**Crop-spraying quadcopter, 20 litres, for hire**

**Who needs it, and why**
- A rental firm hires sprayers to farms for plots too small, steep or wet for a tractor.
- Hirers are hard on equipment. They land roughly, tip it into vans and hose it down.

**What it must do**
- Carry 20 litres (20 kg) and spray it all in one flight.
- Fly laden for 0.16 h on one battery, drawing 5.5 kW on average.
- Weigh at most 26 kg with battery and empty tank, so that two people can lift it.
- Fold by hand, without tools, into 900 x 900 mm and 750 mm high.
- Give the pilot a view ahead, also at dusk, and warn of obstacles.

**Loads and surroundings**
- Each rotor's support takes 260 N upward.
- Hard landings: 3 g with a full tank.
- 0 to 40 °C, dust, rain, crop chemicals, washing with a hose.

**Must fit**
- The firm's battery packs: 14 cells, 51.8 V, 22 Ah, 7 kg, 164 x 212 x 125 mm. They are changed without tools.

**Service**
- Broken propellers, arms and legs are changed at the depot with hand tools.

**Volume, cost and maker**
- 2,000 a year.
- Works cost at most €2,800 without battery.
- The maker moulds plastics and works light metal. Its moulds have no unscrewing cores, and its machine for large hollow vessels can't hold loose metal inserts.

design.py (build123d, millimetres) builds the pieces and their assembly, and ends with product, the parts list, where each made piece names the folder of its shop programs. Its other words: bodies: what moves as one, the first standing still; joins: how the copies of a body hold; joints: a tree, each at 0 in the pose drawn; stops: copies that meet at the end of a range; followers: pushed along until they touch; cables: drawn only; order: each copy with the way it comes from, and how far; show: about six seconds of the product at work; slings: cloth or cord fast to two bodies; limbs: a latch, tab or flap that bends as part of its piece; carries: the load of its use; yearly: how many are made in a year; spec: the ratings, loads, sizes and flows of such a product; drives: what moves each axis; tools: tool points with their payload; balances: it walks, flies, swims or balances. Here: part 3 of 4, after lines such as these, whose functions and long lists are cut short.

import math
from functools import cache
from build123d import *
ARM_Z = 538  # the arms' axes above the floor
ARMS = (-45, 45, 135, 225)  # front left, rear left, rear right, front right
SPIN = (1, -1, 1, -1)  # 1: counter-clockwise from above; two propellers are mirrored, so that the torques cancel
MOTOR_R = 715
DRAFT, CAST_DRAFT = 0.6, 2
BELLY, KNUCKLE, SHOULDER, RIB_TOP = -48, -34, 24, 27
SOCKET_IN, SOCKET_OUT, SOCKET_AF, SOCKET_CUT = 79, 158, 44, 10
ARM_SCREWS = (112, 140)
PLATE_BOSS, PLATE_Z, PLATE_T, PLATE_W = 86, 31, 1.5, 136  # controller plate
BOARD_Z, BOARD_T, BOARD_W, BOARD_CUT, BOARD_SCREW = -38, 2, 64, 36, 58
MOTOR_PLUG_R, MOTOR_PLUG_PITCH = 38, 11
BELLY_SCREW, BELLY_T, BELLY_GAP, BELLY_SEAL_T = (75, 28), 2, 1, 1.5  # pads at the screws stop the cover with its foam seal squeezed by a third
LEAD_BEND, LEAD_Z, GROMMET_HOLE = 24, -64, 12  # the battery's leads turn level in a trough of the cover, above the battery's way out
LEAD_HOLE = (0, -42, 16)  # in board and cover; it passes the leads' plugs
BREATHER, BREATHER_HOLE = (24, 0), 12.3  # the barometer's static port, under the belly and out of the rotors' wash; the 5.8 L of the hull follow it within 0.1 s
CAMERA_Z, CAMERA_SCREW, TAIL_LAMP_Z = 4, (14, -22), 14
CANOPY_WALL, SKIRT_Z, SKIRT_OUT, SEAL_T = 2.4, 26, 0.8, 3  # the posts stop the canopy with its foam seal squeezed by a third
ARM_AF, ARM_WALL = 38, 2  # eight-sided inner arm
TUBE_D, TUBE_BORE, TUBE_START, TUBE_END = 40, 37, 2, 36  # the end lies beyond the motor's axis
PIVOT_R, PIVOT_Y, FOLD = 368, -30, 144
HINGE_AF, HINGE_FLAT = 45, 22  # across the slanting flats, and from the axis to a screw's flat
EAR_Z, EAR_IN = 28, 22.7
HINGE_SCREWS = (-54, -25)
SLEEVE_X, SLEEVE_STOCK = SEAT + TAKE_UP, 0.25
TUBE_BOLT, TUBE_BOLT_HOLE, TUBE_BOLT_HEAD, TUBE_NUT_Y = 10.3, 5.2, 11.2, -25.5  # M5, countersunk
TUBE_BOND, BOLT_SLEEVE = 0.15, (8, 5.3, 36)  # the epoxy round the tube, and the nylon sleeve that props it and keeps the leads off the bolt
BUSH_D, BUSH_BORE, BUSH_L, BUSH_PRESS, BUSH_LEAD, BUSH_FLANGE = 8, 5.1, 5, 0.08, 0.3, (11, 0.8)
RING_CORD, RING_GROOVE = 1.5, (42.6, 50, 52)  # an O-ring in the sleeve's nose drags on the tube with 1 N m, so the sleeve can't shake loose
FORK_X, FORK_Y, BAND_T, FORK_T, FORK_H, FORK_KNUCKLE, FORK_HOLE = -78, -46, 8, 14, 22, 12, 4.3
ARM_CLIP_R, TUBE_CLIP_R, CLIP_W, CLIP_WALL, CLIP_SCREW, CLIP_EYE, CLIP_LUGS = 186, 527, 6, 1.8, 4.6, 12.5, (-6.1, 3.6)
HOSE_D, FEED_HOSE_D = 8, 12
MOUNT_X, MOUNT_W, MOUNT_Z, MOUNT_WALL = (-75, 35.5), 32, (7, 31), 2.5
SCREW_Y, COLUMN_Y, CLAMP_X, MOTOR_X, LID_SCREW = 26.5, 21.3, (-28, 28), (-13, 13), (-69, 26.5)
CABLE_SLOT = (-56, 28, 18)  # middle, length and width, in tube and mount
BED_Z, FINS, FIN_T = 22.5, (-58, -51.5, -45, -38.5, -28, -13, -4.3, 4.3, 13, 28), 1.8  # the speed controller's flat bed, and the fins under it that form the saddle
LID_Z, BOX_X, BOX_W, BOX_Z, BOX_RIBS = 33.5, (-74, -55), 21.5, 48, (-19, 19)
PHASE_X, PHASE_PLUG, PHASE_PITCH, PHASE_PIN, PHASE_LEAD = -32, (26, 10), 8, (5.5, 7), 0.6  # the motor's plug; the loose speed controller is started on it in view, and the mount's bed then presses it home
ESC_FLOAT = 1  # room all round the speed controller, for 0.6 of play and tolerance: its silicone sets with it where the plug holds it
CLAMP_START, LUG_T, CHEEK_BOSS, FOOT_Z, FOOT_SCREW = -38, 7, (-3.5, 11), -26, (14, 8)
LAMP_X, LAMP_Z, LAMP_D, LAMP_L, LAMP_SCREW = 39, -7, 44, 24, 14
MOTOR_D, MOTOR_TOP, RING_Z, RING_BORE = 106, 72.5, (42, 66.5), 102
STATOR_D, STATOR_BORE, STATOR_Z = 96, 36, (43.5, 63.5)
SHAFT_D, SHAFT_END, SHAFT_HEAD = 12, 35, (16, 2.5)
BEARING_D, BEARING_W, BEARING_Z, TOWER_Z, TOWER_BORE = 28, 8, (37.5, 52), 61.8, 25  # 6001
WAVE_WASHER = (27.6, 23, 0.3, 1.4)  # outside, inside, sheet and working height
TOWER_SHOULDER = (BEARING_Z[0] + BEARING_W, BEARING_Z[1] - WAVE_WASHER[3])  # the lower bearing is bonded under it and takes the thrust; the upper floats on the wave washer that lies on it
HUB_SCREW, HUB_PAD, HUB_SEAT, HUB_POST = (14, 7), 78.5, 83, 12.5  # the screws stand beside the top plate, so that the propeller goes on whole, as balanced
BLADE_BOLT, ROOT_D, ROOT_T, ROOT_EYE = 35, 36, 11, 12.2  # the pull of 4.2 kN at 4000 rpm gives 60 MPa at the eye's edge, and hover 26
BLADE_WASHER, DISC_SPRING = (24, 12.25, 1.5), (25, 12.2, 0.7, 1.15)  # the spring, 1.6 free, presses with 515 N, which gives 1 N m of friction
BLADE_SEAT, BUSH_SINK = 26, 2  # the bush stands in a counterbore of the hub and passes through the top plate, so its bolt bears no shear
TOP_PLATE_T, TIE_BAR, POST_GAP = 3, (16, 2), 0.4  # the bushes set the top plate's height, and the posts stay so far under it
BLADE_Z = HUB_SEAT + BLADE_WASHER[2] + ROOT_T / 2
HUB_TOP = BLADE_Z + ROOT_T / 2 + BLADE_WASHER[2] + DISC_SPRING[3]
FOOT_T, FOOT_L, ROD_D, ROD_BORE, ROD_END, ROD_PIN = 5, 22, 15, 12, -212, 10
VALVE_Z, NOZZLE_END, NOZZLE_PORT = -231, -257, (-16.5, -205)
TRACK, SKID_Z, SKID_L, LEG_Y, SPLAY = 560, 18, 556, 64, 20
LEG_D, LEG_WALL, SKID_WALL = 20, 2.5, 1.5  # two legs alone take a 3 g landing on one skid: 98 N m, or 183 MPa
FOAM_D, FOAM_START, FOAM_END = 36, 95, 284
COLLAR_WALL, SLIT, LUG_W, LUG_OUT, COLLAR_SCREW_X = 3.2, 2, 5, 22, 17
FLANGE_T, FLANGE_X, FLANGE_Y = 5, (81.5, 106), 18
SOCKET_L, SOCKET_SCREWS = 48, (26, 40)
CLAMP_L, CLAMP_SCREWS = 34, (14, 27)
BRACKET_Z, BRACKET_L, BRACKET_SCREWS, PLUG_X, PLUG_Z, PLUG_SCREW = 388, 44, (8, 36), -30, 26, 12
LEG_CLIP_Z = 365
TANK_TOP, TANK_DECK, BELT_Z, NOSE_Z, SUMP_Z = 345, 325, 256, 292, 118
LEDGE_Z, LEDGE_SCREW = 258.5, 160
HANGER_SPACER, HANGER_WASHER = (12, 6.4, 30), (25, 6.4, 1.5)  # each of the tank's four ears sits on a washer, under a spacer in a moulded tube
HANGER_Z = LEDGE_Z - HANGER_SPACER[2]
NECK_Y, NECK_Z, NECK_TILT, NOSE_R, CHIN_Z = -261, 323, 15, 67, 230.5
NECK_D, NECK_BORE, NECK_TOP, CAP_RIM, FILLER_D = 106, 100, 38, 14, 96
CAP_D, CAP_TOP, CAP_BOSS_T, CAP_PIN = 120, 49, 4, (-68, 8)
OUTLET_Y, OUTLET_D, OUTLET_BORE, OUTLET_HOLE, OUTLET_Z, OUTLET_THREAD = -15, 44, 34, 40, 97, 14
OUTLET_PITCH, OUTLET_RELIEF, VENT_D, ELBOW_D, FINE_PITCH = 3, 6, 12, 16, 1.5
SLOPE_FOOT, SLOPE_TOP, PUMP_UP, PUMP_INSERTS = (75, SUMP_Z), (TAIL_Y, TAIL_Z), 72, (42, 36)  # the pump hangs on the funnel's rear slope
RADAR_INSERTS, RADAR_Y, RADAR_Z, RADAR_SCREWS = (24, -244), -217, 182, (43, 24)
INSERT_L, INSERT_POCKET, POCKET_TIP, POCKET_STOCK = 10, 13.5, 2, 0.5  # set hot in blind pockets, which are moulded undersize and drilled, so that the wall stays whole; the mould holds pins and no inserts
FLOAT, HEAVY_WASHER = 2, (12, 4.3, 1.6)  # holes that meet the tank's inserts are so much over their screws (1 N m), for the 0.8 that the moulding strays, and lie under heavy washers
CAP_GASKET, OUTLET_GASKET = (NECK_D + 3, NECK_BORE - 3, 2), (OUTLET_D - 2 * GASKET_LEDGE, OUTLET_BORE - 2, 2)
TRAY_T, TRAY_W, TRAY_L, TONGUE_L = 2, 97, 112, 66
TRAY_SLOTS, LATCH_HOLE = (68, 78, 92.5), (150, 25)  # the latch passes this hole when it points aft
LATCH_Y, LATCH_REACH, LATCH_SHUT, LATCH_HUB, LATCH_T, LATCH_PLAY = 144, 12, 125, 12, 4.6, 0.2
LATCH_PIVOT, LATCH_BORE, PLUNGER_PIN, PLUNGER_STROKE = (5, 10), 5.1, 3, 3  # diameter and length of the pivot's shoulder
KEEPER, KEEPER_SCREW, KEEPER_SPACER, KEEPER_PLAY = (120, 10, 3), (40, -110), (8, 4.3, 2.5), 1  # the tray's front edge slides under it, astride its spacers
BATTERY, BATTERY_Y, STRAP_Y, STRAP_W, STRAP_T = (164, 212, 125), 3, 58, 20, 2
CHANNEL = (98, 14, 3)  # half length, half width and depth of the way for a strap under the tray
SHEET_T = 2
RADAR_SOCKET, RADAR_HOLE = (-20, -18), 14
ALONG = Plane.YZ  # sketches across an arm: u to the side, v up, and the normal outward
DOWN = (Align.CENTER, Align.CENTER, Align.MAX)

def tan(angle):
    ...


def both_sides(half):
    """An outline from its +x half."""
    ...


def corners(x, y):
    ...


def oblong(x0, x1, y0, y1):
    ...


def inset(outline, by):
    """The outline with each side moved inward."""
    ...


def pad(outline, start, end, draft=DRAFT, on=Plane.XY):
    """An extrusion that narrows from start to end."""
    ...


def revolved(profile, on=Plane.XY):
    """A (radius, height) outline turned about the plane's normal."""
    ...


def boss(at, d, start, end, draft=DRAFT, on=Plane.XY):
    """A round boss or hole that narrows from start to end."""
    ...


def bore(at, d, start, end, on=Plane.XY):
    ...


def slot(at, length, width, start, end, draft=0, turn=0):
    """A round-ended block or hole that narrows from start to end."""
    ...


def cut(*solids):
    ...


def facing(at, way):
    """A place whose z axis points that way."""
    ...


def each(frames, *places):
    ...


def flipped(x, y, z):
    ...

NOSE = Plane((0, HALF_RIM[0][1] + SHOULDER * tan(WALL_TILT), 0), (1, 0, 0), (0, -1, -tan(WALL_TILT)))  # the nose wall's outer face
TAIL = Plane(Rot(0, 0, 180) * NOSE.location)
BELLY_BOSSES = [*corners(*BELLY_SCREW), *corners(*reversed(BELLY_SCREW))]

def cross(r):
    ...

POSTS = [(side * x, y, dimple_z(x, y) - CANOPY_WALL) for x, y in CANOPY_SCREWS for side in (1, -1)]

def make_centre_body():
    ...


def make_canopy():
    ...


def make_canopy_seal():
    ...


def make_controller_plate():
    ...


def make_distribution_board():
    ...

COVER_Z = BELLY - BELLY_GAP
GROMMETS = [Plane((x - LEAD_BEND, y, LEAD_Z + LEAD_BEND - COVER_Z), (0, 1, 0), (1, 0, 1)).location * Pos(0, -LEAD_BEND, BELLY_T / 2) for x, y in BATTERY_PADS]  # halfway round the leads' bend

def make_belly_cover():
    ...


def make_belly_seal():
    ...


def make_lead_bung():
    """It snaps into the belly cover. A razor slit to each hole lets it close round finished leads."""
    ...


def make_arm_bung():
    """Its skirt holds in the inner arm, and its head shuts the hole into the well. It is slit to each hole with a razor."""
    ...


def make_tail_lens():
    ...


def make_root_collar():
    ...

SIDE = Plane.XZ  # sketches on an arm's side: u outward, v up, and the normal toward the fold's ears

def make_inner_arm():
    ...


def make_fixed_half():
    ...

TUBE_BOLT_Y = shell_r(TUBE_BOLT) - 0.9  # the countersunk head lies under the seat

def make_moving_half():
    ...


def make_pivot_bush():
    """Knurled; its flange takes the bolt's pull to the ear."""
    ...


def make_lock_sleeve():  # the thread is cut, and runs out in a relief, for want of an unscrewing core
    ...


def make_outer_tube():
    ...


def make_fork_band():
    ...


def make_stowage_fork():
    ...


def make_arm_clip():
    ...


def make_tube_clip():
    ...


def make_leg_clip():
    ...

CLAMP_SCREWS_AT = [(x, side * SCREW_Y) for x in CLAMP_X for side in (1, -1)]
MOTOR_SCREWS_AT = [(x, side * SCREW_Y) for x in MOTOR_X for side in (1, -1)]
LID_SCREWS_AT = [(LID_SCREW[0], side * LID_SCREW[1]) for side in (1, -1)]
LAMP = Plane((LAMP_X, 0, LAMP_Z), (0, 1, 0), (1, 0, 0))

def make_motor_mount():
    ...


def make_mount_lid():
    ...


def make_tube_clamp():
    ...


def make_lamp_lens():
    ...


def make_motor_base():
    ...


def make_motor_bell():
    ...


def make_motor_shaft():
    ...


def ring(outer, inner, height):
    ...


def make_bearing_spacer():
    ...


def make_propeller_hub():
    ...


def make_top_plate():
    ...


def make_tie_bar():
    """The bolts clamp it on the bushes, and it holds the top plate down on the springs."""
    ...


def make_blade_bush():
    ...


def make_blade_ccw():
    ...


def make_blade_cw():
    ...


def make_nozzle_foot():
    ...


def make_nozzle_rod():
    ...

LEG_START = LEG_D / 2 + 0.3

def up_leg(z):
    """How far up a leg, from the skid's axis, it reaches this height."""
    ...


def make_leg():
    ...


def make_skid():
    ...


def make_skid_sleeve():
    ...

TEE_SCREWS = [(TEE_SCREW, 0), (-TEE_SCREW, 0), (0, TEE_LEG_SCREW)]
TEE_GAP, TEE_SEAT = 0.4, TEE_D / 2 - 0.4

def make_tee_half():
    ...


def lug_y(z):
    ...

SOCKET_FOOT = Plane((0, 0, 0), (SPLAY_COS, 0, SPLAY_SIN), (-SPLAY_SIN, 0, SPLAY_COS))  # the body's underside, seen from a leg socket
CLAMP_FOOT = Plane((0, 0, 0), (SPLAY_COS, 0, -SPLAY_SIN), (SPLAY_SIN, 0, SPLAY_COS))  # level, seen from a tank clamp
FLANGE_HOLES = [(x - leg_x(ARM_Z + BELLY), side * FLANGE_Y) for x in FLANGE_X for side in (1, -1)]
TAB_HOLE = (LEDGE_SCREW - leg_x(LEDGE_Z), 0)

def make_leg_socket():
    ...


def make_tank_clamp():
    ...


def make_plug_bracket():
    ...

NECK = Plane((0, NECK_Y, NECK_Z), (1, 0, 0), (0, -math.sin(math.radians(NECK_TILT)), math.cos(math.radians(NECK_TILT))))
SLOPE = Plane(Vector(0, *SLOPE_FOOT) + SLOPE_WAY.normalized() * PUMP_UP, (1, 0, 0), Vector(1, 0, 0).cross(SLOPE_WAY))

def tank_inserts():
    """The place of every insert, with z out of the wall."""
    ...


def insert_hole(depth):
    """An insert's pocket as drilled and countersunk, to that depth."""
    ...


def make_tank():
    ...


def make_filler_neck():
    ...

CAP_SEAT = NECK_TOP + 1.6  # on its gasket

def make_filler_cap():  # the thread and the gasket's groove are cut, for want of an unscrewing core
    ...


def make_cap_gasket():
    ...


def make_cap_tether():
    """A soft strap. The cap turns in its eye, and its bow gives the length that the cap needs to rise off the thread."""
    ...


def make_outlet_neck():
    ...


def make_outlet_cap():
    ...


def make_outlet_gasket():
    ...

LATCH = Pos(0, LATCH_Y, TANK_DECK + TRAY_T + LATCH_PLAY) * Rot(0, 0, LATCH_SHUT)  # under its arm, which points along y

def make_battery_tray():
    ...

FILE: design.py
@cache
def make_tray_keeper():
    length, width, thickness = KEEPER
    with BuildPart() as keeper:
        with BuildSketch():
            RectangleRounded(length, width, 3)
            with Locations((KEEPER_SCREW[0], 0), (-KEEPER_SCREW[0], 0)):
                SlotOverall(4 + FLOAT, 4.5, mode=Mode.SUBTRACT)
        extrude(amount=thickness)
    return keeper.part


LATCH_FOOT = CHANNEL[2] + TRAY_T + LATCH_PLAY


def latch_plan():
    with BuildSketch() as plan:
        with Locations((0, LATCH_REACH / 2)):
            SlotCenterToCenter(LATCH_REACH, LATCH_HUB, rotation=90)
    return plan.sketch


@cache
def make_tray_latch():
    """Its hub stands in the tray's hole and keeps the tray from sliding aft; its arm lies over the tongue."""
    with BuildPart() as latch:
        extrude(latch_plan(), LATCH_T)
        Cylinder(LATCH_HUB / 2, LATCH_FOOT, align=DOWN)
        cut(bore((0, 0), LATCH_BORE, -LATCH_FOOT, LATCH_T), bore((0, LATCH_REACH), 6, 0, LATCH_T))
    return latch.part


PUMP_SCREWS, PUMP_AXIS, PUMP_PORT, METER_X = (26, 20), -34, (46, -18), 90  # under the bracket
METER_SCREWS = [(METER_X + way * 10, PUMP_PORT[1]) for way in (1, -1)]
PUMP_SOCKETS = {"pump power": (12, facing((-28, 5, -24), (-1, 0, 0))), "pump signal": (8, facing((-28, 5, -43), (-1, 0, 0))), "meter": (8, facing((28, 5, -24), (1, 0, 0)))}


@cache
def make_pump_bracket():
    x, y = PUMP_INSERTS
    with BuildPart() as bracket:
        with BuildSketch() as plan:
            Polygon((-x - 9, -y - 9), (x + 9, -y - 9), (x + 9, -y + 4), (METER_X + 18, -y + 4), (METER_X + 18, -4), (x + 9, -4), (x + 9, y + 9), (-x - 9, y + 9), align=None)
            fillet(plan.vertices(), 6)
            with Locations(*corners(x, y)):
                Circle((4 + FLOAT) / 2, mode=Mode.SUBTRACT)
            with Locations(*corners(*PUMP_SCREWS), *METER_SCREWS):
                Circle(4.5 / 2, mode=Mode.SUBTRACT)
            RectangleRounded(30, 56, 6, mode=Mode.SUBTRACT)
        extrude(amount=SHEET_T)
    return bracket.part


RADAR_DROP = CHIN_Z - RADAR_Z
RADAR_BRACKET = (50, 38, RADAR_DROP + 31, 2)  # half width, reach, drop, inner radius


@cache
def make_radar_bracket():
    """Origin: on its top, over the face that the radar lies on."""
    w, reach, drop, r = RADAR_BRACKET
    with BuildPart() as bracket:
        with BuildSketch(ALONG) as side:
            Polygon((-reach, 0), (-reach, -SHEET_T), (0, -SHEET_T), (0, -drop), (SHEET_T, -drop), (SHEET_T, 0), align=None)
            fillet(side.vertices().filter_by(lambda v: abs(v.X) + abs(v.Y + SHEET_T) < 0.01), r)
            fillet(side.vertices().filter_by(lambda v: abs(v.X - SHEET_T) + abs(v.Y) < 0.01), r + SHEET_T)
        extrude(amount=w, both=True)
        fillet(bracket.edges().filter_by(Axis.Z).group_by(Axis.Y)[0] + bracket.edges().filter_by(Axis.Y).group_by(Axis.Z)[0], 6)
        cut(*(bore((way * RADAR_INSERTS[0], RADAR_INSERTS[1] - RADAR_Y), 4 + FLOAT, 1, -3) for way in (1, -1)), *(bore((x, z - RADAR_DROP), 4.5, 1, -3, SIDE) for x, z in corners(*RADAR_SCREWS)))
        cut(bore((RADAR_SOCKET[0], RADAR_SOCKET[1] - RADAR_DROP), RADAR_HOLE, 1, -3, SIDE))
    return bracket.part

# ================================================================ bought parts
@cache
def screw(kind, d, length):
    """A standard screw; the origin is under its head, or on top of a countersunk one."""
    tip = [(0, -length), (0.38 * d, -length), (d / 2, 0.12 * d - length)]
    key = {2.5: 2, 3: 2.5, 4: 3, 5: 4, 6: 5}.get(d, 0.5 * d)
    if kind == "ISO4762":
        r, top = {2.5: 2.25, 3: 2.75, 4: 3.5, 5: 4.25, 6: 5}[d], d
        profile = [*tip, (d / 2, 0), (r, 0), (r, 0.9 * d), (r - 0.08 * d, top), (0, top)]
    elif kind == "ISO7380":
        r, top, key = 0.95 * d, 0.55 * d, 0.62 * d
        profile = [*tip, (d / 2, 0), (r, 0), (r, 0.08 * d), (0.85 * d, 0.23 * d), (0.62 * d, 0.42 * d), (0.4 * d, top), (0, top)]
    elif kind == "ISO10642":
        top, key = 0, 0.62 * d
        profile = [*tip, (d / 2, -0.62 * d), (1.12 * d, 0), (0, 0)]
    else:
        r, top = 0.95 * d, 0.83 * d
        profile = [(0, -length), (0.1 * d, -length), (d / 2, 0.8 * d - length), (d / 2, 0), (r, 0), (r, 0.45 * d), (0.62 * d, top), (0, top)]
    with BuildPart() as part:
        add(revolved(profile))
        with BuildSketch(Plane.XY.offset(top)):
            if kind == "TAPPING":
                Rectangle(d, 0.25 * d)
                Rectangle(0.25 * d, d)
            else:
                RegularPolygon(key / 2, 6, major_radius=False)
        extrude(amount=-0.4 * d, mode=Mode.SUBTRACT)
    return part.part


@cache
def lock_nut(d):
    flats, hexagon, high = {3: (5.5, 2.4, 4), 4: (7, 3.2, 5), 5: (8, 4.7, 6.2), 6: (10, 5.2, 7)}[d]
    with BuildPart() as nut:
        with BuildSketch():
            RegularPolygon(flats / 2, 6, major_radius=False)
        extrude(amount=hexagon)
        add(boss((0, 0), 0.94 * flats, hexagon, high, 14))
        cut(bore((0, 0), d, 0, high))
    return nut.part


def make_canopy_insert():
    with BuildPart() as insert:
        Cylinder(2, 5, align=DOWN)
        Hole(1.5)
    return insert.part


def make_tank_insert():
    """Its head is flush at z = 0. Like a standard insert it is drawn at the size of its hole: the barbs stand INSERT_GRIP / 2 out of that, in the melted wall."""
    with BuildPart() as insert:
        add(insert_hole(INSERT_L))
        chamfer(insert.edges().sort_by(Axis.Z)[0], 0.5)
        Hole(2)
    return insert.part


def make_sleeve_ring():
    with BuildPart() as o_ring:
        Torus((TUBE_D + RING_CORD) / 2, RING_CORD / 2)
    return o_ring.part


def bearing_ring(d):
    r, groove, z = 8.55, 7.65, BEARING_W / 2
    with BuildPart() as part:
        add(revolved([(d / 2, 0), (d / 2, BEARING_W), (r, BEARING_W), (r, z + 1.4), (groove, z + 0.8), (groove, z - 0.8), (r, z - 1.4), (r, 0)]))
    return part.part


def make_disc_spring():
    outer, inner, t, high = DISC_SPRING
    with BuildPart() as disc:
        add(revolved([(outer / 2, 0), (outer / 2, t), (inner / 2, high), (inner / 2, high - t)]))
    return disc.part


def make_wave_washer():
    outer, inner, t, high = WAVE_WASHER
    turns = [math.radians(10 * k) for k in range(36)]
    edges = [Edge.make_spline([(d / 2 * math.cos(a), d / 2 * math.sin(a), (high - t) / 2 * (1 + math.cos(3 * a))) for a in turns], periodic=True) for d in (inner, outer)]
    with BuildPart() as washer:
        extrude(Face.make_surface_from_curves(*edges), amount=t, dir=(0, 0, 1))
    return washer.part


ESC_TOP, BOOT_Z = MOUNT_Z[1] - 0.5, 15
PHASES = [(PHASE_X, k * PHASE_PITCH) for k in (-1, 0, 1)]


def make_speed_controller():
    """It lies on the bed, and its capacitors stand in the lid's box. Its leads leave through a rubber boot, which lines the slot in the tube."""
    (x, length, width), (d, deep) = CABLE_SLOT, PHASE_PIN
    with BuildPart() as controller:
        add(pad(inset(oblong(MOUNT_X[0] + MOUNT_WALL, MOUNT_X[1] - MOUNT_WALL, -COLUMN_Y, COLUMN_Y), ESC_FLOAT), BED_Z, ESC_TOP, 0))
        add(pad(inset(oblong(*BOX_X, -BOX_W, BOX_W), MOUNT_WALL + ESC_FLOAT), BED_Z, BOX_Z - MOUNT_WALL, 0))
        add(slot((x, 0), length - 2 * ESC_FLOAT, width - 2 * ESC_FLOAT, BED_Z, BOOT_Z))
        cut(*(bore(p, d, ESC_TOP, ESC_TOP - deep) for p in PHASES), *(boss(p, d + 2 * PHASE_LEAD, ESC_TOP, ESC_TOP - PHASE_LEAD, 45) for p in PHASES))
    return controller.part


def make_phase_plug():
    """On the stator's three leads; its flange lies on the base's floor."""
    (length, width), (d, deep), floor = PHASE_PLUG, PHASE_PIN, LID_Z + 3
    with BuildPart() as plug:
        add([slot((PHASE_X, 0), length, width, floor, MOUNT_Z[1], turn=90), slot((PHASE_X, 0), length + 3, width + 3, floor, floor + 1, turn=90)])
        add([bore(p, d + 2 * PLUG_GRIP, floor, ESC_TOP - deep + 0.5) for p in PHASES])
        chamfer(plug.edges().group_by(Axis.Z)[0], PHASE_LEAD)
    return plug.part


def make_circlip():
    inner = 11.5 / 2
    with BuildPart() as clip:
        with BuildSketch():
            with Locations((0, 0.36)):
                Circle(inner + 1.44)
            with Locations((-3.35, -0.6 * inner), (3.35, -0.6 * inner)):
                Rectangle(3.4, inner + 3.3, align=(Align.CENTER, Align.MAX))
            Circle(inner + 3.3, mode=Mode.INTERSECT)
            Circle(inner, mode=Mode.SUBTRACT)
            Rectangle(3.3, 2 * inner + 3, align=(Align.CENTER, Align.MAX), mode=Mode.SUBTRACT)
            with Locations((-3.35, -6.5), (3.35, -6.5)):
                Circle(0.85, mode=Mode.SUBTRACT)
        extrude(amount=1)
    return clip.part


SLOTS, POLES = 36, 42


def make_stator():
    low, top = STATOR_Z
    with BuildPart() as stator:
        with BuildSketch(Plane.XY.offset(low)):
            Circle(34.5)
            with PolarLocations(40, SLOTS):
                Rectangle(13, 3.2)
            with PolarLocations(STATOR_D / 2 - 0.95, SLOTS):
                Rectangle(1.7, 6.4)
            with PolarLocations(26, 6, 30):
                Circle(5, mode=Mode.SUBTRACT)
            Circle(STATOR_BORE / 2, mode=Mode.SUBTRACT)
        extrude(amount=top - low)
        cut(bore((0, 0), 60, TOWER_Z - 0.3, top))
    return stator.part


def make_windings():
    low, top = STATOR_Z
    with BuildPart() as coil:
        with BuildSketch(ALONG.offset(35)):
            with Locations((0, (low + top) / 2)):
                RectangleRounded(5.9, top - low + 5, 2.6)
                Rectangle(3.2, top - low, mode=Mode.SUBTRACT)
        extrude(amount=11)
    with BuildPart() as windings:
        with PolarLocations(0, SLOTS):
            add(coil.part)
        add(Pos(0, 0, low - 2.8) * ring(76, 70.4, 1.6))  # the links from coil to coil
    return windings.part


def make_magnet_ring():
    low, top = RING_Z
    with BuildPart() as rotor:
        add(Pos(0, 0, low) * ring(MOTOR_D, RING_BORE, top - low))
        with BuildSketch(Plane.XY.offset(STATOR_Z[0])):
            with PolarLocations((STATOR_D + RING_BORE) / 4 + 0.5, POLES):
                Rectangle(3, 6)
        extrude(amount=STATOR_Z[1] - STATOR_Z[0])
    return rotor.part


def block(x, y, z, corner=3, edge=0.0, sockets=()):
    """A case that stands on z = 0; sockets: (side, y, outline) of keyed sockets in its ends."""
    with BuildPart() as case:
        with BuildSketch():
            RectangleRounded(x, y, corner)
        extrude(amount=z)
        if edge:
            chamfer(case.edges().group_by(Axis.Z)[-1], edge)
        for side, at, key in sockets:
            cut(socket_place(x, side, at) * pad(key, 0, -5, 0))
    return case.part


PLUG_GRIP = 0.02  # a side, of every plug in its socket
PLUG_KEY = [(-6, -2.5), (6, -2.5), (6, 1.5), (5, 2.5), (-5, 2.5), (-6, 1.5)]
FEED_KEY, FEED = [(-2.6, -5.1), (2.6, -5.1), (2.6, 3.6), (1.1, 5.1), (-1.1, 5.1), (-2.6, 3.6)], ("Power module", 1, -7)  # XT30: the one socket on the battery's voltage
AVIONICS = {  # size, place, sockets
    "Flight controller": ((73, 48, 20), (0, 0, PLATE_Z + PLATE_T), ((1, -14), (1, 0), (1, 14), (-1, -14), (-1, 0), (-1, 14))),
    "Power module": ((54, 34, 14), (0, 45, PLATE_Z + PLATE_T), ((1, -7), (1, 7), (-1, 0))),
    "Receiver": ((52, 35, 13), (0, -45, PLATE_Z + PLATE_T), ((1, -7), (1, 7))),
    "Satellite module": ((70, 48, 20), (0, -104, RIB_TOP), ((-1, 0),)),
    "Bus hub": ((62, 44, 15), (0, 106, RIB_TOP), ((1, -13), (1, 0), (1, 13), (-1, -13), (-1, 0), (-1, 13)))}


def socket_place(width, side, y):
    return Plane((side * width / 2, y, 7), (0, side, 0), (side, 0, 0)).location


def avionics(name):
    size, _, sockets = AVIONICS[name]
    return block(*size, 4, 0.8, [(*at, FEED_KEY if (name, *at) == FEED else PLUG_KEY) for at in sockets])


def flat_plug(key):
    with BuildPart() as plug:
        add(pad(inset(key, -PLUG_GRIP), -5, 5, 0))
    return plug.part


def round_key(d, more=0.0):
    """The keyed nose of a sealed round plug M8 or M12, or its room in a socket."""
    r = 0.36 * d + more
    return bore((0, 0), 2 * r, 0, -7) & pad(oblong(-d, d, -d, r - 0.6), 0, -7, 0)


def round_plug(d):
    with BuildPart() as plug:
        add([round_key(d, PLUG_GRIP), revolved([(0, 0), (d / 2 + 1, 0), (d / 2 + 1, d), (d / 2, d), (0.35 * d, 2.2 * d), (0, 2.2 * d)])])
    return plug.part


def power_plug(top):
    """The halves of a keyed two-pole plug: the socket stands on the board, and the plug goes into it."""
    with BuildPart() as part:
        body = [(-5, -10.5), (5, -10.5), (5, 8), (2.5, 10.5), (-2.5, 10.5), (-5, 8)]
        if top:
            add([pad(inset(body, 1 - PLUG_GRIP), 5, 13, 0), pad(body, 13, 22, 0)])
        else:
            add([pad(body, 0, 13, 0), *(bore((0, side * MOTOR_PLUG_PITCH / 2), 4.6, 0, -BOARD_T - 1) for side in (1, -1))])
            cut(pad(inset(body, 1), 5, 13, 0))
    return part.part


def battery_connector(top):
    """The halves of the anti-spark battery connector; z points out of the bracket."""
    with BuildPart() as part:
        with BuildSketch():
            SlotOverall(32, 16, rotation=90)
        if top:
            extrude(amount=18)
            with BuildSketch():
                SlotOverall(27 + 2 * PLUG_GRIP, 11 + 2 * PLUG_GRIP, rotation=90)
            extrude(amount=-8)
        else:
            extrude(amount=11)
            with BuildSketch():
                SlotOverall(31, 15.6, rotation=90)
            extrude(amount=-14)
            with BuildSketch():
                SlotOverall(2 * PLUG_SCREW + 8, 11)
                with Locations((PLUG_SCREW, 0), (-PLUG_SCREW, 0)):
                    Circle(1.6, mode=Mode.SUBTRACT)
            extrude(amount=3)
            with BuildSketch(Plane.XY.offset(11)):
                SlotOverall(27, 11, rotation=90)
            extrude(amount=-8, mode=Mode.SUBTRACT)
    return part.part


def make_grommet():
    r = GROMMET_HOLE / 2
    upper = [(r - 2, 1.6), (r - 1.6, 2), (r + 1.4, 2), (r + 2, 1.4), (r + 2, 0), (r, 0)]
    with BuildPart() as grommet:
        add(revolved([*upper, *((u, -BELLY_T - z) for u, z in reversed(upper))]))
    return grommet.part


CAMERA_EYES = (34, 34)  # lamps to each side, and depth of the case


def make_camera():
    """On the nose wall: x across, y up, z forward."""
    (x, z), (apart, deep) = CAMERA_SCREW, CAMERA_EYES
    with BuildPart() as camera:
        with BuildSketch():
            with Locations((0, CAMERA_Z + 1)):
                SlotOverall(2 * apart + 30, 30)
        extrude(amount=deep, taper=3)
        chamfer(camera.edges().group_by(Axis.Z)[-1], 1)
        add(pad([(-23, CAMERA_Z + 10), (23, CAMERA_Z + 10), (20, CAMERA_Z + 19), (-20, CAMERA_Z + 19)], 0, deep - 1, 3))  # the hood over the lens
        cut(slot((0, CAMERA_Z + 1), 2 * apart + 21, 21, deep, deep - 1))  # the face lies in a bezel
        with BuildSketch():
            with Locations((0, z + 6)):
                RectangleRounded(2 * x + 12, 22, 4)
            with Locations((x, z), (-x, z)):
                Circle(1.7, mode=Mode.SUBTRACT)
        extrude(amount=3)
        add(boss((0, CAMERA_Z + 1), 21, deep - 1, deep + 7, 4))
        cut(bore((0, CAMERA_Z + 1), 14, deep + 5, deep + 7), *(bore((side * apart, CAMERA_Z + 1), 17, deep - 2, deep) for side in (1, -1)))
    return camera.part


def window(d):
    with BuildPart() as glass:
        add(revolved([(0, 0), (d / 2, 0), (d / 2, 1.4), (d / 4, 2.2), (0, 2.4)]))
    return glass.part


def make_tail_lamp():
    with BuildPart() as led:
        add(revolved([(0, -1), (2.9, -1), (2.9, 0), (2.45, 0), (2.45, 5), (1.6, 6.3), (0, 6.6)]))
    return led.part


def make_battery():
    x, y, z = BATTERY
    with BuildPart() as battery:
        with BuildSketch():
            RectangleRounded(x, y, 10)
        extrude(amount=z)
        chamfer(battery.edges().group_by(Axis.Z)[-1], 4)
        with BuildSketch(SIDE.offset(y / 2), SIDE.offset(1.5 - y / 2)):  # ribbed panels between the corner guards
            with Locations((0, z / 2 - 2)):
                Rectangle(x - 56, z - 12)
                for angle in (0, 90, 38, -38):
                    Rectangle(200, 3, rotation=angle, mode=Mode.SUBTRACT)
            with Locations((0, 24), (0, z - 28)):
                Rectangle(x, 3, mode=Mode.SUBTRACT)
        extrude(amount=-1.5, mode=Mode.SUBTRACT)
        cut(*(pad(oblong(u - 11, u + 11, 8, z - 12), side * x / 2, side * (x / 2 - 1.5), 0, ALONG) for u in (-74, -16, 16, 74) for side in (1, -1)))
        with BuildSketch(Plane.XY.offset(21)):  # the seam of the case
            RectangleRounded(x + 2, y + 2, 10)
            RectangleRounded(x - 1.6, y - 1.6, 9.2, mode=Mode.SUBTRACT)
        extrude(amount=1, mode=Mode.SUBTRACT)
    return battery.part


def make_strap():
    (x, _, z), slot_x = BATTERY, TRAY_SLOTS[-1] - STRAP_T
    with BuildPart() as strap:
        with BuildSketch(SIDE) as loop:
            for by, mode in ((-STRAP_T, Mode.ADD), (0, Mode.SUBTRACT)):
                Polygon(*inset(both_sides([(slot_x, -TRAY_T), (slot_x, 0), (x / 2, z - 4), (x / 2 - 4, z)]), by), align=None, mode=mode)
        extrude(amount=STRAP_W / 2, both=True)
        add(pad(oblong(-14, 14, -STRAP_W / 2 - 2, STRAP_W / 2 + 2), z + 0.2, z + 4, 0))  # buckle
    return strap.part


def make_latch_pivot():
    """A shoulder screw; the origin is at its shoulder."""
    d, length = LATCH_PIVOT
    with BuildPart() as pivot:
        add(revolved([(0, -8), (1.5, -8), (2, -7.5), (2, 0), (d / 2 - 0.02, 0), (d / 2 - 0.02, length), (4.5, length), (4.5, length + 3.5), (4, length + 4), (0, length + 4)]))
        with BuildSketch(Plane.XY.offset(length + 4)):
            RegularPolygon(1.25, 6, major_radius=False)
        extrude(amount=-2, mode=Mode.SUBTRACT)
    return pivot.part


def make_plunger_body():
    """The origin is under its hexagon."""
    with BuildPart() as body:
        Cylinder(3, LATCH_T - 0.1, align=DOWN)
        with BuildSketch():
            RegularPolygon(4, 6, major_radius=False)
        extrude(amount=3)
        Hole(PLUNGER_PIN / 2 + 0.02)
    return body.part


def make_plunger_pin():
    r, tip = PLUNGER_PIN / 2, -LATCH_T - PLUNGER_STROKE + 0.1
    with BuildPart() as pin:
        add(revolved([(0, tip), (r - 0.3, tip), (r, tip + 0.3), (r, 3), (4, 3), (4, 4), (6, 4.5), (6, 8.2), (5.2, 9), (0, 9)]))
    return pin.part


def make_pump():
    """A diaphragm pump with two opposed ports; its motor's bell is the piece beside it."""
    x, y = PUMP_PORT
    with BuildPart() as pump:
        add(pad(oblong(-32, 32, -26, 26), 0, -9, 0))
        with BuildSketch(SIDE.offset(-14)):
            with Locations((0, PUMP_AXIS)):
                RectangleRounded(56, 54, 10)
        extrude(amount=68)
        add([bore((y, PUMP_AXIS), 19, -x, x, ALONG), bore((0, PUMP_AXIS), 50, -14, -22, SIDE), bore((0, PUMP_AXIS), 40, -22, -44, SIDE)])
        cut(*(bore(p, 4, 0, -8) for p in corners(*PUMP_SCREWS)), bore((y, PUMP_AXIS), FEED_HOSE_D + 0.1, -x, x, ALONG), *(at * round_key(d) for d, at in PUMP_SOCKETS.values()))
    return pump.part


def make_pump_rotor():
    with BuildPart() as rotor:
        add(revolved([(20.3, 0), (24, 0), (24, 24), (22, 26), (0, 26), (0, 21.8), (20.3, 21.8)]))
    return rotor.part


def make_flow_meter():
    with BuildPart() as meter:
        add([pad(oblong(-14, 14, -16, 16), 0, -8, 0), bore((0, 0), 27, -8, -46), bore((0, PUMP_AXIS), 19, -30, 30, SIDE)])
        cut(*(bore((0, y), 4, 0, -8) for y in (10, -10)), bore((0, PUMP_AXIS), FEED_HOSE_D + 0.1, -30, 30, SIDE))
    return meter.part


def make_radar():
    """On its bracket: x across, y up, z forward."""
    x, y = RADAR_SCREWS
    with BuildPart() as radar:
        add(block(2 * x - 12, 2 * y + 26, 18, 6, 2))
        with BuildSketch():
            RectangleRounded(2 * x + 14, 2 * y + 20, 8)
            with Locations(*corners(x, y)):
                Circle(2.2, mode=Mode.SUBTRACT)
            with Locations((x, 0), (-x, 0)):
                SlotOverall(26, 5, rotation=90, mode=Mode.SUBTRACT)
        extrude(amount=6)
        cut(flipped(*RADAR_SOCKET, 0) * round_key(8))
    return radar.part


def fitting(*ports):
    """A push-in fitting; ports: (direction, length, hose diameter) from its middle."""
    with BuildPart() as body:
        for way, length, d in ports:  # a waist, and a collar round each collet
            waist, collet = d / 2 + 1.8, d / 2 + 3
            add(revolved([(0, -0.4 * d), (waist, -0.4 * d), (waist, length - 9), (collet, length - 8), (collet, length), (0, length)], Plane((0, 0, 0), z_dir=way)))
        cut(*(bore((0, 0), d + 0.1, 0, length, Plane((0, 0, 0), z_dir=way)) for way, length, d in ports))
    return body.part


SIDE_TEE = (((0, 1, 0), 19, HOSE_D), ((0, -1, 0), 19, HOSE_D), ((0, 0, -1), 19, HOSE_D))
MAIN_TEE = (((0, 1, 0), 24, FEED_HOSE_D), ((1, 0, 0), 24, HOSE_D), ((-1, 0, 0), 24, HOSE_D))
UNION = (((0, 0, 1), 16, HOSE_D), ((0, 0, -1), 16, HOSE_D))
ELBOW_Z, ELBOW_L = -18, 28


def make_elbow():
    with BuildPart() as elbow:
        add([bore((0, 0), 16, 8, 0), bore((0, 0), 19, -6, ELBOW_Z - 9), bore((0, ELBOW_Z), 18, 0, ELBOW_L, ALONG)])
        with BuildSketch():
            RegularPolygon(10.5, 6, major_radius=False)
        extrude(amount=-6)
        cut(bore((0, 0), 10, 8, ELBOW_Z), bore((0, ELBOW_Z), FEED_HOSE_D + 0.1, 0, ELBOW_L, ALONG))
    return elbow.part


def make_nozzle_body():
    """With its push-in port, and the anti-drip diaphragm under the cap at its side; origin at the rod's end."""
    valve, end, (x, top) = VALVE_Z - ROD_END, NOZZLE_END - ROD_END, NOZZLE_PORT
    with BuildPart() as body:
        add(revolved([(0, 16), (ROD_BORE / 2 - 0.5, 16), (ROD_BORE / 2 - 0.05, 15), (ROD_BORE / 2 - 0.05, 0), (9.5, 0), (9.5, -6), (8, -7), (8, end + 8), (10, end + 7), (10, end), (8, end), (8, end - 9), (0, end - 9)]))
        add(revolved([(0, 0), (9, 0), (9, -14), (13.5, -15), (13.5, -24), (12, -25), (8, -34), (0, -35)], Plane((0, 0, valve), (0, 1, 0), (1, 0, 0))))
        add([Pos(0, 0, valve) * Rot(k * 60 + 30, 0, 0) * pad([(-15, 0), (-15, 15), (-25, 15), (-33, 9), (-33, 0)], -1.2, 1.2, 0, SIDE) for k in range(6)])
        add(bore((x, 0), HOSE_D + 4, valve, top - ROD_END))
        cut(bore((0, ROD_PIN), 3.4, -10, 10, SIDE), bore((x, 0), HOSE_D + 0.1, valve + 12, top - ROD_END), bore((x, 0), 4, valve, top - ROD_END), bore((0, valve), 4, x, 0, ALONG), bore((0, 0), 6, valve + 2, end - 9))
    return body.part


def make_nozzle_cap():
    with BuildPart() as cap:
        add(revolved([(8, 0), (12.5, 0), (12.5, -12), (10, -17), (6, -17), (5, -22), (0.6, -22), (0.6, -16), (3, -9), (8, -9)]))
        add([pad([(side * 11, -1), (side * 18, -3), (side * 19, -10), (side * 11, -13)], -2, 2, 0, ALONG) for side in (1, -1)])  # bayonet wings
    return cap.part


def make_strainer():
    r = FILLER_D / 2 - 3
    with BuildPart() as basket:
        add(revolved([(r - 1, 4.2), (r + 2.3, 4.2), (r + 2.3, 3), (r, 3), (r - 8, -40), (0, -40), (0, -39), (r - 8.8, -39)]))
        with PolarLocations(18, 3), PolarLocations(7, 3):
            Cylinder(3, 100, mode=Mode.SUBTRACT)
    return basket.part


def make_vent():
    """Air comes in round the head. The duckbill under it is held shut by any liquid that covers it."""
    with BuildPart() as vent:
        add(revolved([(0, -10), (VENT_D / 2, -10), (VENT_D / 2, 0), (7, 0), (7, 3), (10.5, 3), (10.5, 5.4), (9, 6.4), (0, 6.4)]))
        add(bore((0, 0), 9, -10, -20) & pad(both_sides([(0.6, -20), (4.6, -12), (4.6, -10)]), -5, 5, 0, SIDE))
        cut(bore((0, 0), 7, 5.4, -20) & pad(both_sides([(0.05, -20), (3.6, -12), (3.6, 6)]), -5, 5, 0, SIDE))
        cut(*(Rot(0, 0, turn) * bore((0, 4.3), 1.6, -11, 11, SIDE) for turn in (0, 60, 120)))
    return vent.part


def make_breather():
    """Air passes both ways, through windows under the cap and the mesh behind them, which is left undrawn."""
    with BuildPart() as plug:
        with BuildSketch():
            RegularPolygon(17 / 2, 6, major_radius=False)
        extrude(amount=2.5)
        add(revolved([(0, -10), (VENT_D / 2 - 0.8, -10), (VENT_D / 2, -9.2), (VENT_D / 2, 0), (8, 0), (8, 6), (7, 7), (0, 7)]))
        cut(bore((0, 0), 8, -10, 5.8), *(Rot(0, 0, turn) * pad(oblong(-1.5, 1.5, 3.2, 5.2), -9, 9, 0, SIDE) for turn in (0, 60, 120)))
    return plug.part


def make_vent_nut():
    with BuildPart() as nut:
        with BuildSketch():
            RegularPolygon(17 / 2, 6, major_radius=False)
            Circle(VENT_D / 2, mode=Mode.SUBTRACT)
        extrude(amount=-5)
    return nut.part


# ================================================================ where every copy stands
BODY = Pos(0, 0, ARM_Z)
ROOTS = [BODY * Rot(0, 0, angle) for angle in ARMS]
HINGES = each(ROOTS, Pos(PIVOT_R, 0, 0))
FORKS = each(HINGES, Pos(FORK_X, FORK_Y, 0))
DRIVES = each(ROOTS, Pos(MOTOR_R, 0, 0))
BLADES = each(DRIVES, *(Rot(0, 0, angle) * Pos(0, BLADE_BOLT, BLADE_Z) for angle in (0, 180)))
LEGS = [Pos(side * TRACK / 2, y, SKID_Z) * Rot(0, 0, 90 - 90 * side) * Rot(0, -SPLAY, 0) for side in (1, -1) for y in (-LEG_Y, LEG_Y)]
SKIDS = [Pos(side * TRACK / 2, 0, SKID_Z) * Rot(0, -side * SPLAY, 0) for side in (1, -1)]
LEG_SOCKETS = each(LEGS, flipped(0, 0, up_leg(ARM_Z + BELLY)))
TANK_CLAMPS = each(LEGS, Pos(0, 0, up_leg(LEDGE_Z)))
PLUG_BRACKET = LEGS[3] * Pos(0, 0, up_leg(BRACKET_Z))
PLUG = PLUG_BRACKET * Pos(PLUG_X, PLUG_Z * tan(DRAFT) - 2.7, PLUG_Z) * Rot(90 - DRAFT, 0, 0)
ARM_CLIPS, TUBE_CLIPS = each(ROOTS, Pos(ARM_CLIP_R, 0, 0) * ALONG.location), each(ROOTS, Pos(TUBE_CLIP_R, 0, 0) * ALONG.location)
LEG_CLIP = LEGS[2] * Pos(0, 0, up_leg(LEG_CLIP_Z)) * Rot(0, 0, 180)
TRAY = Pos(0, 0, TANK_DECK)
PUMP = SLOPE.location * Pos(0, 0, -SHEET_T)
OUTLET = Pos(0, OUTLET_Y, OUTLET_Z)
RADAR = Pos(0, RADAR_Y, RADAR_Z) * SIDE.location
CAMERA = BODY * NOSE.location
SIDE_TEES = [Pos(side * 137, -4, 503) for side in (1, -1)]
MAIN_TEE_AT = Pos(-96, 22, 106)
UNIONS = each(DRIVES, Pos(-39, 0, -74) * Rot(0, -45, 0))
MOTOR_SOCKETS = each(ROOTS, Pos(MOTOR_PLUG_R, 0, BOARD_Z + BOARD_T))
COLLARS = [*((at, z) for at in LEG_SOCKETS for z in SOCKET_SCREWS), *((at, z) for at in TANK_CLAMPS for z in CLAMP_SCREWS), *((PLUG_BRACKET, z) for z in BRACKET_SCREWS)]
CLIPS = [*((at, ARM_AF) for at in ARM_CLIPS), *((at, TUBE_D) for at in TUBE_CLIPS), (LEG_CLIP, LEG_D)]
PLUGS = {(name, side, y): BODY * Pos(*at) * socket_place(size[0], side, y) for name, (size, at, sockets) in AVIONICS.items() for side, y in sockets}
SIGNAL_PLUGS = {socket: at for socket, at in PLUGS.items() if socket != FEED}
UNIT_PLUGS = {**{lead: (d, PUMP * at) for lead, (d, at) in PUMP_SOCKETS.items()}, "radar": (8, RADAR * flipped(*RADAR_SOCKET, 0))}
COVER = BODY * Pos(0, 0, COVER_Z)
KEEPER_FIXINGS = [TRAY * Pos(side * KEEPER_SCREW[0], KEEPER_SCREW[1], 0) for side in (1, -1)]
BRACKET_FIXINGS = [*(PUMP * flipped(x, y, 0) for x, y in corners(*PUMP_INSERTS)), *(flipped(side * RADAR_INSERTS[0], RADAR_INSERTS[1], CHIN_Z - SHEET_T) for side in (1, -1))]


def port(way, length):
    return facing(Vector(way) * length, way)


AT = {
    "Canopy insert": [BODY * Pos(*p) for p in POSTS],
    "Canopy screw": [BODY * Pos(x, y, z + CANOPY_WALL) for x, y, z in POSTS],
    "Plate screw": each(ROOTS, Pos(PLATE_BOSS, 0, PLATE_Z + PLATE_T)),
    "Board screw": [BODY * flipped(x, y, BOARD_Z) for x, y in cross(BOARD_SCREW)],
    "Belly screw": [COVER * flipped(x, y, -BELLY_T) for x, y in BELLY_BOSSES],
    "Grommet": [COVER * at for at in GROMMETS],
    "Signal plug": list(SIGNAL_PLUGS.values()),
    "Sealed signal plug": [at for d, at in UNIT_PLUGS.values() if d == 8],
    "Camera screw": [CAMERA * Pos(side * CAMERA_SCREW[0], CAMERA_SCREW[1], 3) for side in (1, -1)],
    "Camera lamp": [CAMERA * Pos(side * CAMERA_EYES[0], CAMERA_Z + 1, CAMERA_EYES[1] - 2) for side in (1, -1)],
    "Arm screw": each(ROOTS, *(Pos(r, 0, SHOULDER) for r in ARM_SCREWS)),
    "Hinge screw": each(HINGES, *(Rot(turn, 0, 0) * Pos(x, 0, HINGE_FLAT) for x in HINGE_SCREWS for turn in (0, 90, 180, 270))),
    "Pivot bush": each(HINGES, flipped(0, PIVOT_Y, EAR_Z), Pos(0, PIVOT_Y, -EAR_Z)),
    "Pivot bolt": each(HINGES, Pos(0, PIVOT_Y, EAR_Z + BUSH_FLANGE[1])),
    "Pivot nut": each(HINGES, flipped(0, PIVOT_Y, -EAR_Z - BUSH_FLANGE[1])),
    "Tube bolt": each(HINGES, facing((TUBE_BOLT, TUBE_BOLT_Y, 0), (0, 1, 0))),
    "Tube nut": each(HINGES, Plane((TUBE_BOLT, TUBE_NUT_Y, 0), (0, 0, 1), (0, -1, 0)).location),
    "Band screw": each(HINGES, facing((FORK_X, HINGE_AF / 2, 0), (0, 1, 0))),
    "Fork bolt": each(FORKS, Pos(0, 0, FORK_H)),
    "Fork nut": each(FORKS, flipped(0, 0, -FORK_H)),
    "Clip screw": [at * facing((CLIP_LUGS[1], -d / 2 - CLIP_SCREW, 0), (1, 0, 0)) for at, d in CLIPS],
    "Clamp screw": each(DRIVES, *(flipped(x, y, -LUG_T) for x, y in CLAMP_SCREWS_AT)),
    "Motor screw": each(DRIVES, *(flipped(x, y, MOUNT_Z[0]) for x, y in MOTOR_SCREWS_AT)),
    "Lid screw": each(DRIVES, *(Pos(x, y, LID_Z) for x, y in LID_SCREWS_AT)),
    "Lens screw": each(DRIVES, *(LAMP.location * Pos(side * LAMP_SCREW, 0, 3) for side in (1, -1))),
    "Bearing outer ring": each(DRIVES, *(Pos(0, 0, z) for z in BEARING_Z)),
    "Hub screw": each(DRIVES, *(Pos(x, y, HUB_PAD) for x, y in corners(*HUB_SCREW))),
    "Blade bush": each(BLADES, Pos(0, 0, HUB_SEAT - BUSH_SINK - BLADE_Z)),
    "Blade washer": each(BLADES, flipped(0, 0, -ROOT_T / 2), Pos(0, 0, ROOT_T / 2)),
    "Blade spring": each(BLADES, flipped(0, 0, HUB_TOP - BLADE_Z)),
    "Blade bolt": each(BLADES, Pos(0, 0, HUB_TOP + TOP_PLATE_T + TIE_BAR[1] - BLADE_Z)),
    "Foot screw": each(DRIVES, *(flipped(x, y, FOOT_Z - FOOT_T) for x, y in corners(*FOOT_SCREW))),
    "Rod screw": each(DRIVES, facing((0, ROD_D / 2 + 3, FOOT_Z - FOOT_T - ROD_PIN), (0, 1, 0))),
    "Rod nut": each(DRIVES, facing((0, -ROD_D / 2 - 3, FOOT_Z - FOOT_T - ROD_PIN), (0, -1, 0))),
    "Nozzle screw": each(DRIVES, facing((0, ROD_D / 2, ROD_END + ROD_PIN), (0, 1, 0))),
    "Nozzle nut": each(DRIVES, facing((0, -ROD_D / 2, ROD_END + ROD_PIN), (0, -1, 0))),
    "Union ring": each(UNIONS, *(port(way, length) for way, length, _ in UNION)),
    "Side tee ring": each(SIDE_TEES, *(port(way, length) for way, length, _ in SIDE_TEE)),
    "Socket screw": each(LEG_SOCKETS, *(SOCKET_FOOT.location * Pos(x, y, FLANGE_T) for x, y in FLANGE_HOLES)),
    "Collar screw": [at * facing((COLLAR_SCREW_X, -lug_y(z), z), (0, -1, 0)) for at, z in COLLARS],
    "Collar nut": [at * facing((COLLAR_SCREW_X, lug_y(z), z), (0, 1, 0)) for at, z in COLLARS],
    "Tee half": each(LEGS, Location(), Rot(0, 0, 180)),
    "Tee screw": each(LEGS, *(facing((TEE_SEAT, y, z), (1, 0, 0)) for y, z in TEE_SCREWS)),
    "Tee nut": each(LEGS, *(facing((-TEE_SEAT, y, z), (-1, 0, 0)) for y, z in TEE_SCREWS)),
    "Skid sleeve": each(SKIDS, *(facing((0, end * FOAM_START, 0), (0, end, 0)) for end in (-1, 1))),
    "Plug screw": [PLUG * Pos(side * PLUG_SCREW, 0, 3) for side in (1, -1)],
    "Plug nut": [PLUG * flipped(side * PLUG_SCREW, 0, -4.9) for side in (1, -1)],

    "Small insert": tank_inserts(),
    "Tank spacer": [Pos(x, y, HANGER_Z) for x, y in corners(LEDGE_SCREW, LEG_Y)],
    "Tank washer": [flipped(x, y, HANGER_Z) for x, y in corners(LEDGE_SCREW, LEG_Y)],
    "Tank screw": [flipped(x, y, HANGER_Z - HANGER_WASHER[2]) for x, y in corners(LEDGE_SCREW, LEG_Y)],
    "Tank nut": each(TANK_CLAMPS, CLAMP_FOOT.location * Pos(*TAB_HOLE, FLANGE_T)),
    "Keeper spacer": KEEPER_FIXINGS,
    "Keeper screw": each(KEEPER_FIXINGS, Pos(0, 0, KEEPER_SPACER[2] + KEEPER[2])),
    "Battery strap": [TRAY * Pos(0, y, TRAY_T) for y in (-STRAP_Y, STRAP_Y)],
    "Bracket washer": BRACKET_FIXINGS,
    "Bracket screw": each(BRACKET_FIXINGS, Pos(0, 0, HEAVY_WASHER[2])),
    "Pump screw": [PUMP * Pos(x, y, SHEET_T) for x, y in (*corners(*PUMP_SCREWS), *METER_SCREWS)],
    "Radar screw": [RADAR * Pos(x, y, 6) for x, y in corners(*RADAR_SCREWS)],
    "Radar nut": [RADAR * flipped(x, y, -SHEET_T) for x, y in corners(*RADAR_SCREWS)],
}


def put(piece, places):
    return [at * piece for at in places]


if __name__ == "__main__":
    assembly = Compound(children=[
        BODY * make_centre_body(),  # Centre body-1
        BODY * make_canopy(),  # Canopy-1
        BODY * Pos(0, 0, SHOULDER) * make_canopy_seal(),  # Canopy seal-1
        *put(make_canopy_insert(), AT["Canopy insert"]),  # Canopy insert
        *put(screw("ISO7380", 3, 8), AT["Canopy screw"]),  # Canopy screw
        BODY * Pos(0, 0, PLATE_Z) * make_controller_plate(),  # Controller plate-1
        *put(screw("TAPPING", 2.9, 9.5), AT["Plate screw"]),  # Plate screw
        BODY * Pos(*AVIONICS["Flight controller"][1]) * avionics("Flight controller"),  # Flight controller-1
        BODY * Pos(*AVIONICS["Power module"][1]) * avionics("Power module"),  # Power module-1
        BODY * Pos(*AVIONICS["Receiver"][1]) * avionics("Receiver"),  # Receiver-1
        BODY * Pos(*AVIONICS["Satellite module"][1]) * avionics("Satellite module"),  # Satellite module-1
        BODY * Pos(*AVIONICS["Bus hub"][1]) * avionics("Bus hub"),  # Bus hub-1
        *put(flat_plug(PLUG_KEY), AT["Signal plug"]),  # Signal plug
        PLUGS[FEED] * flat_plug(FEED_KEY),  # Feed plug-1
        BODY * Pos(0, 0, BOARD_Z) * make_distribution_board(),  # Distribution board-1
        *put(screw("TAPPING", 2.9, 9.5), AT["Board screw"]),  # Board screw
        *put(power_plug(False), MOTOR_SOCKETS),  # Motor socket
        *put(power_plug(True), MOTOR_SOCKETS),  # Motor plug
        COVER * make_belly_cover(),  # Belly cover-1
        COVER * make_belly_seal(),  # Belly seal-1
        COVER * Pos(*LEAD_HOLE[:2]) * make_lead_bung(),  # Lead bung-1
        *put(screw("TAPPING", 2.9, 9.5), AT["Belly screw"]),  # Belly screw
        *put(make_grommet(), AT["Grommet"]),  # Grommet
        COVER * flipped(*BREATHER, -BELLY_T) * make_breather(),  # Breather-1
        COVER * flipped(*BREATHER, 0) * make_vent_nut(),  # Vent nut-2
        CAMERA * make_camera(),  # Camera-1
        CAMERA * Pos(0, CAMERA_Z + 1, CAMERA_EYES[1] + 5) * window(14),  # Camera lens-1
        *put(window(17), AT["Camera lamp"]),  # Camera lamp
        *put(screw("TAPPING", 2.9, 9.5), AT["Camera screw"]),  # Camera screw
        BODY * TAIL.location * Pos(0, TAIL_LAMP_Z, 0) * make_tail_lens(),  # Tail lens-1
        BODY * TAIL.location * Pos(0, TAIL_LAMP_Z, -4.3) * make_tail_lamp(),  # Tail lamp-1
        *put(make_inner_arm(), each(ROOTS, Pos(SOCKET_IN, 0, 0))),  # Inner arm
        *put(screw("ISO7380", 4, 10), AT["Arm screw"]),  # Arm screw
        *put(make_arm_bung(), each(ROOTS, ALONG.offset(SOCKET_IN).location)),  # Arm bung
        *put(make_root_collar(), each(ROOTS, ALONG.offset(SOCKET_OUT).location)),  # Root collar
        *put(make_fixed_half(), HINGES),  # Fixed hinge half
        *put(screw("ISO7380", 4, 8), AT["Hinge screw"]),  # Hinge screw
        *put(make_pivot_bush(), AT["Pivot bush"]),  # Pivot bush
        *put(screw("ISO4762", 5, 65), AT["Pivot bolt"]),  # Pivot bolt
        *put(lock_nut(5), AT["Pivot nut"]),  # Pivot nut
        *put(make_moving_half(), HINGES),  # Moving hinge half
        *put(make_outer_tube(), each(HINGES, Pos(TUBE_START, 0, 0))),  # Outer tube
        *put(screw("ISO10642", 5, 55), AT["Tube bolt"]),  # Tube bolt
        *put(lock_nut(5), AT["Tube nut"]),  # Tube nut
        *put(ring(*BOLT_SLEEVE), each(HINGES, facing((TUBE_BOLT, -BOLT_SLEEVE[2] / 2, 0), (0, 1, 0)))),  # Bolt sleeve
        *put(make_lock_sleeve(), each(HINGES, ALONG.offset(SLEEVE_X).location)),  # Lock sleeve
        *put(make_sleeve_ring(), each(HINGES, ALONG.offset(SLEEVE_X + sum(RING_GROOVE[1:]) / 2).location)),  # Sleeve O-ring
        *put(make_fork_band(), each(HINGES, Pos(FORK_X, 0, 0))),  # Fork band
        *put(screw("ISO7380", 3, 8), AT["Band screw"]),  # Band screw
        *put(make_stowage_fork(), FORKS),  # Stowage fork
        *put(screw("ISO4762", 4, 50), AT["Fork bolt"]),  # Fork bolt
        *put(lock_nut(4), AT["Fork nut"]),  # Fork nut
        *put(make_arm_clip(), ARM_CLIPS),  # Arm hose clip
        *put(make_tube_clip(), TUBE_CLIPS),  # Tube hose clip
        LEG_CLIP * make_leg_clip(),  # Leg clip-1
        *put(screw("TAPPING", 2.2, 9.5), AT["Clip screw"]),  # Clip screw
        *put(make_motor_mount(), DRIVES),  # Motor mount
        *put(make_mount_lid(), DRIVES),  # Mount lid
        *put(make_tube_clamp(), DRIVES),  # Tube clamp
        *put(make_motor_base(), DRIVES),  # Motor base
        *put(make_stator(), DRIVES),  # Stator
        *put(make_windings(), DRIVES),  # Windings
        *put(make_magnet_ring(), DRIVES),  # Magnet ring
        *put(make_motor_bell(), DRIVES),  # Motor bell
        *put(make_motor_shaft(), DRIVES),  # Motor shaft
        *put(make_speed_controller(), DRIVES),  # Speed controller
        *put(make_phase_plug(), DRIVES),  # Phase plug
        *put(bearing_ring(BEARING_D), AT["Bearing outer ring"]),  # Bearing outer ring
        *put(bearing_ring(SHAFT_D), AT["Bearing outer ring"]),  # Bearing inner ring
        *put(make_bearing_spacer(), each(DRIVES, Pos(0, 0, BEARING_Z[0] + BEARING_W))),  # Bearing spacer
        *put(make_circlip(), each(DRIVES, Pos(0, 0, BEARING_Z[0] - 1))),  # Circlip
        *put(make_wave_washer(), each(DRIVES, Pos(0, 0, TOWER_SHOULDER[1]))),  # Wave washer
        *put(screw("ISO4762", 4, 20), AT["Clamp screw"]),  # Clamp screw
        *put(screw("ISO4762", 4, 35), AT["Motor screw"]),  # Motor screw
        *put(screw("ISO7380", 4, 10), AT["Lid screw"]),  # Lid screw
        *put(block(14, 14, 4), each(DRIVES, LAMP.location * Pos(0, -4.5, 0))),  # Arm lamp
        *put(make_lamp_lens(), each(DRIVES, LAMP.location)),  # Lamp lens
        *put(screw("ISO4762", 2.5, 6), AT["Lens screw"]),  # Lens screw
        *put(make_propeller_hub(), each(DRIVES, Pos(0, 0, MOTOR_TOP))),  # Propeller hub
        *put(screw("ISO4762", 4, 12), AT["Hub screw"]),  # Hub screw
        *put(make_blade_cw(), [at for k, at in enumerate(BLADES) if SPIN[k // 2] < 0]),  # Blade CW
        *put(make_blade_ccw(), [at for k, at in enumerate(BLADES) if SPIN[k // 2] > 0]),  # Blade CCW
        *put(make_blade_bush(), AT["Blade bush"]),  # Blade bush
        *put(ring(*BLADE_WASHER), AT["Blade washer"]),  # Blade washer
        *put(make_disc_spring(), AT["Blade spring"]),  # Blade spring
        *put(make_top_plate(), each(DRIVES, Pos(0, 0, HUB_TOP))),  # Hub top plate
        *put(make_tie_bar(), each(DRIVES, Pos(0, 0, HUB_TOP + TOP_PLATE_T))),  # Hub tie bar
        *put(screw("ISO7380", 6, 30), AT["Blade bolt"]),  # Blade bolt
        *put(make_nozzle_foot(), each(DRIVES, Pos(0, 0, FOOT_Z))),  # Nozzle foot
        *put(screw("ISO4762", 3, 10), AT["Foot screw"]),  # Foot screw
        *put(make_nozzle_rod(), each(DRIVES, Pos(0, 0, ROD_END))),  # Nozzle rod
        *put(screw("ISO7380", 3, 25), AT["Rod screw"]),  # Rod screw
        *put(lock_nut(3), AT["Rod nut"]),  # Rod nut
        *put(make_nozzle_body(), each(DRIVES, Pos(0, 0, ROD_END))),  # Nozzle body
        *put(make_nozzle_cap(), each(DRIVES, Pos(0, 0, NOZZLE_END))),  # Nozzle cap
        *put(screw("ISO7380", 3, 20), AT["Nozzle screw"]),  # Nozzle screw
        *put(lock_nut(3), AT["Nozzle nut"]),  # Nozzle nut
        *put(fitting(*UNION), UNIONS),  # Hose union
        *put(ring(15, HOSE_D + 0.1, 4), AT["Union ring"]),  # Union ring
        *put(fitting(*SIDE_TEE), SIDE_TEES),  # Side tee
        *put(ring(15, HOSE_D + 0.1, 4), AT["Side tee ring"]),  # Side tee ring
        MAIN_TEE_AT * fitting(*MAIN_TEE),  # Main tee-1
        *put(make_leg_socket(), LEG_SOCKETS),  # Leg socket
        *put(screw("TAPPING", 3.9, 13), AT["Socket screw"]),  # Socket screw
        *put(make_leg(), each(LEGS, Pos(0, 0, LEG_START))),  # Leg
        *put(make_tank_clamp(), TANK_CLAMPS),  # Tank clamp
        *put(screw("ISO4762", 3, 16), AT["Collar screw"]),  # Collar screw
        *put(lock_nut(3), AT["Collar nut"]),  # Collar nut
        *put(make_skid(), SKIDS),  # Skid
        *put(make_tee_half(), AT["Tee half"]),  # Tee half
        *put(screw("ISO7380", 3, 30), AT["Tee screw"]),  # Tee screw
        *put(lock_nut(3), AT["Tee nut"]),  # Tee nut
        *put(make_skid_sleeve(), AT["Skid sleeve"]),  # Skid sleeve
        PLUG_BRACKET * make_plug_bracket(),  # Plug bracket-1
        PLUG * battery_connector(False),  # Battery socket-1
        PLUG * Pos(0, 0, 11) * battery_connector(True),  # Battery plug-1
        *put(screw("ISO7380", 3, 14), AT["Plug screw"]),  # Plug screw
        *put(lock_nut(3), AT["Plug nut"]),  # Plug nut
        Location() * make_tank(),  # Tank-1
        *put(make_tank_insert(), AT["Small insert"]),  # Small insert
        *put(ring(*HANGER_SPACER), AT["Tank spacer"]),  # Tank spacer
        *put(ring(*HANGER_WASHER), AT["Tank washer"]),  # Tank washer
        *put(screw("ISO7380", 6, 45), AT["Tank screw"]),  # Tank screw
        *put(lock_nut(6), AT["Tank nut"]),  # Tank nut
        NECK.location * make_filler_neck(),  # Filler neck-1
        NECK.location * make_strainer(),  # Strainer-1
        NECK.location * make_filler_cap(),  # Filler cap-1
        NECK.location * make_cap_tether(),  # Cap tether-1
        NECK.location * Pos(0, 0, CAP_SEAT - CAP_GASKET[2]) * make_cap_gasket(),  # Cap gasket-1
        NECK.location * Pos(0, 0, CAP_TOP) * make_vent(),  # Cap vent-1
        NECK.location * Pos(0, 0, CAP_TOP - CAP_BOSS_T) * make_vent_nut(),  # Vent nut-1
        NECK.location * facing((9.45, *CAP_PIN), (1, 0, 0)) * screw("ISO7380", 3, 25),  # Cap pin-1
        NECK.location * facing((-9.45, *CAP_PIN), (-1, 0, 0)) * lock_nut(3),  # Cap pin nut-1
        OUTLET * make_outlet_neck(),  # Outlet neck-1
        OUTLET * make_outlet_cap(),  # Outlet cap-1
        OUTLET * Pos(0, 0, -1.8) * make_outlet_gasket(),  # Outlet gasket-1
        OUTLET * Pos(0, 0, -10) * make_elbow(),  # Outlet elbow-1
        TRAY * make_battery_tray(),  # Battery tray-1
        *put(ring(*KEEPER_SPACER), AT["Keeper spacer"]),  # Keeper spacer
        TRAY * Pos(0, KEEPER_SCREW[1], KEEPER_SPACER[2]) * make_tray_keeper(),  # Tray keeper-1
        *put(screw("ISO7380", 4, 14), AT["Keeper screw"]),  # Keeper screw
        LATCH * make_tray_latch(),  # Tray latch-1
        LATCH * Pos(0, 0, -LATCH_FOOT) * make_latch_pivot(),  # Latch pivot-1
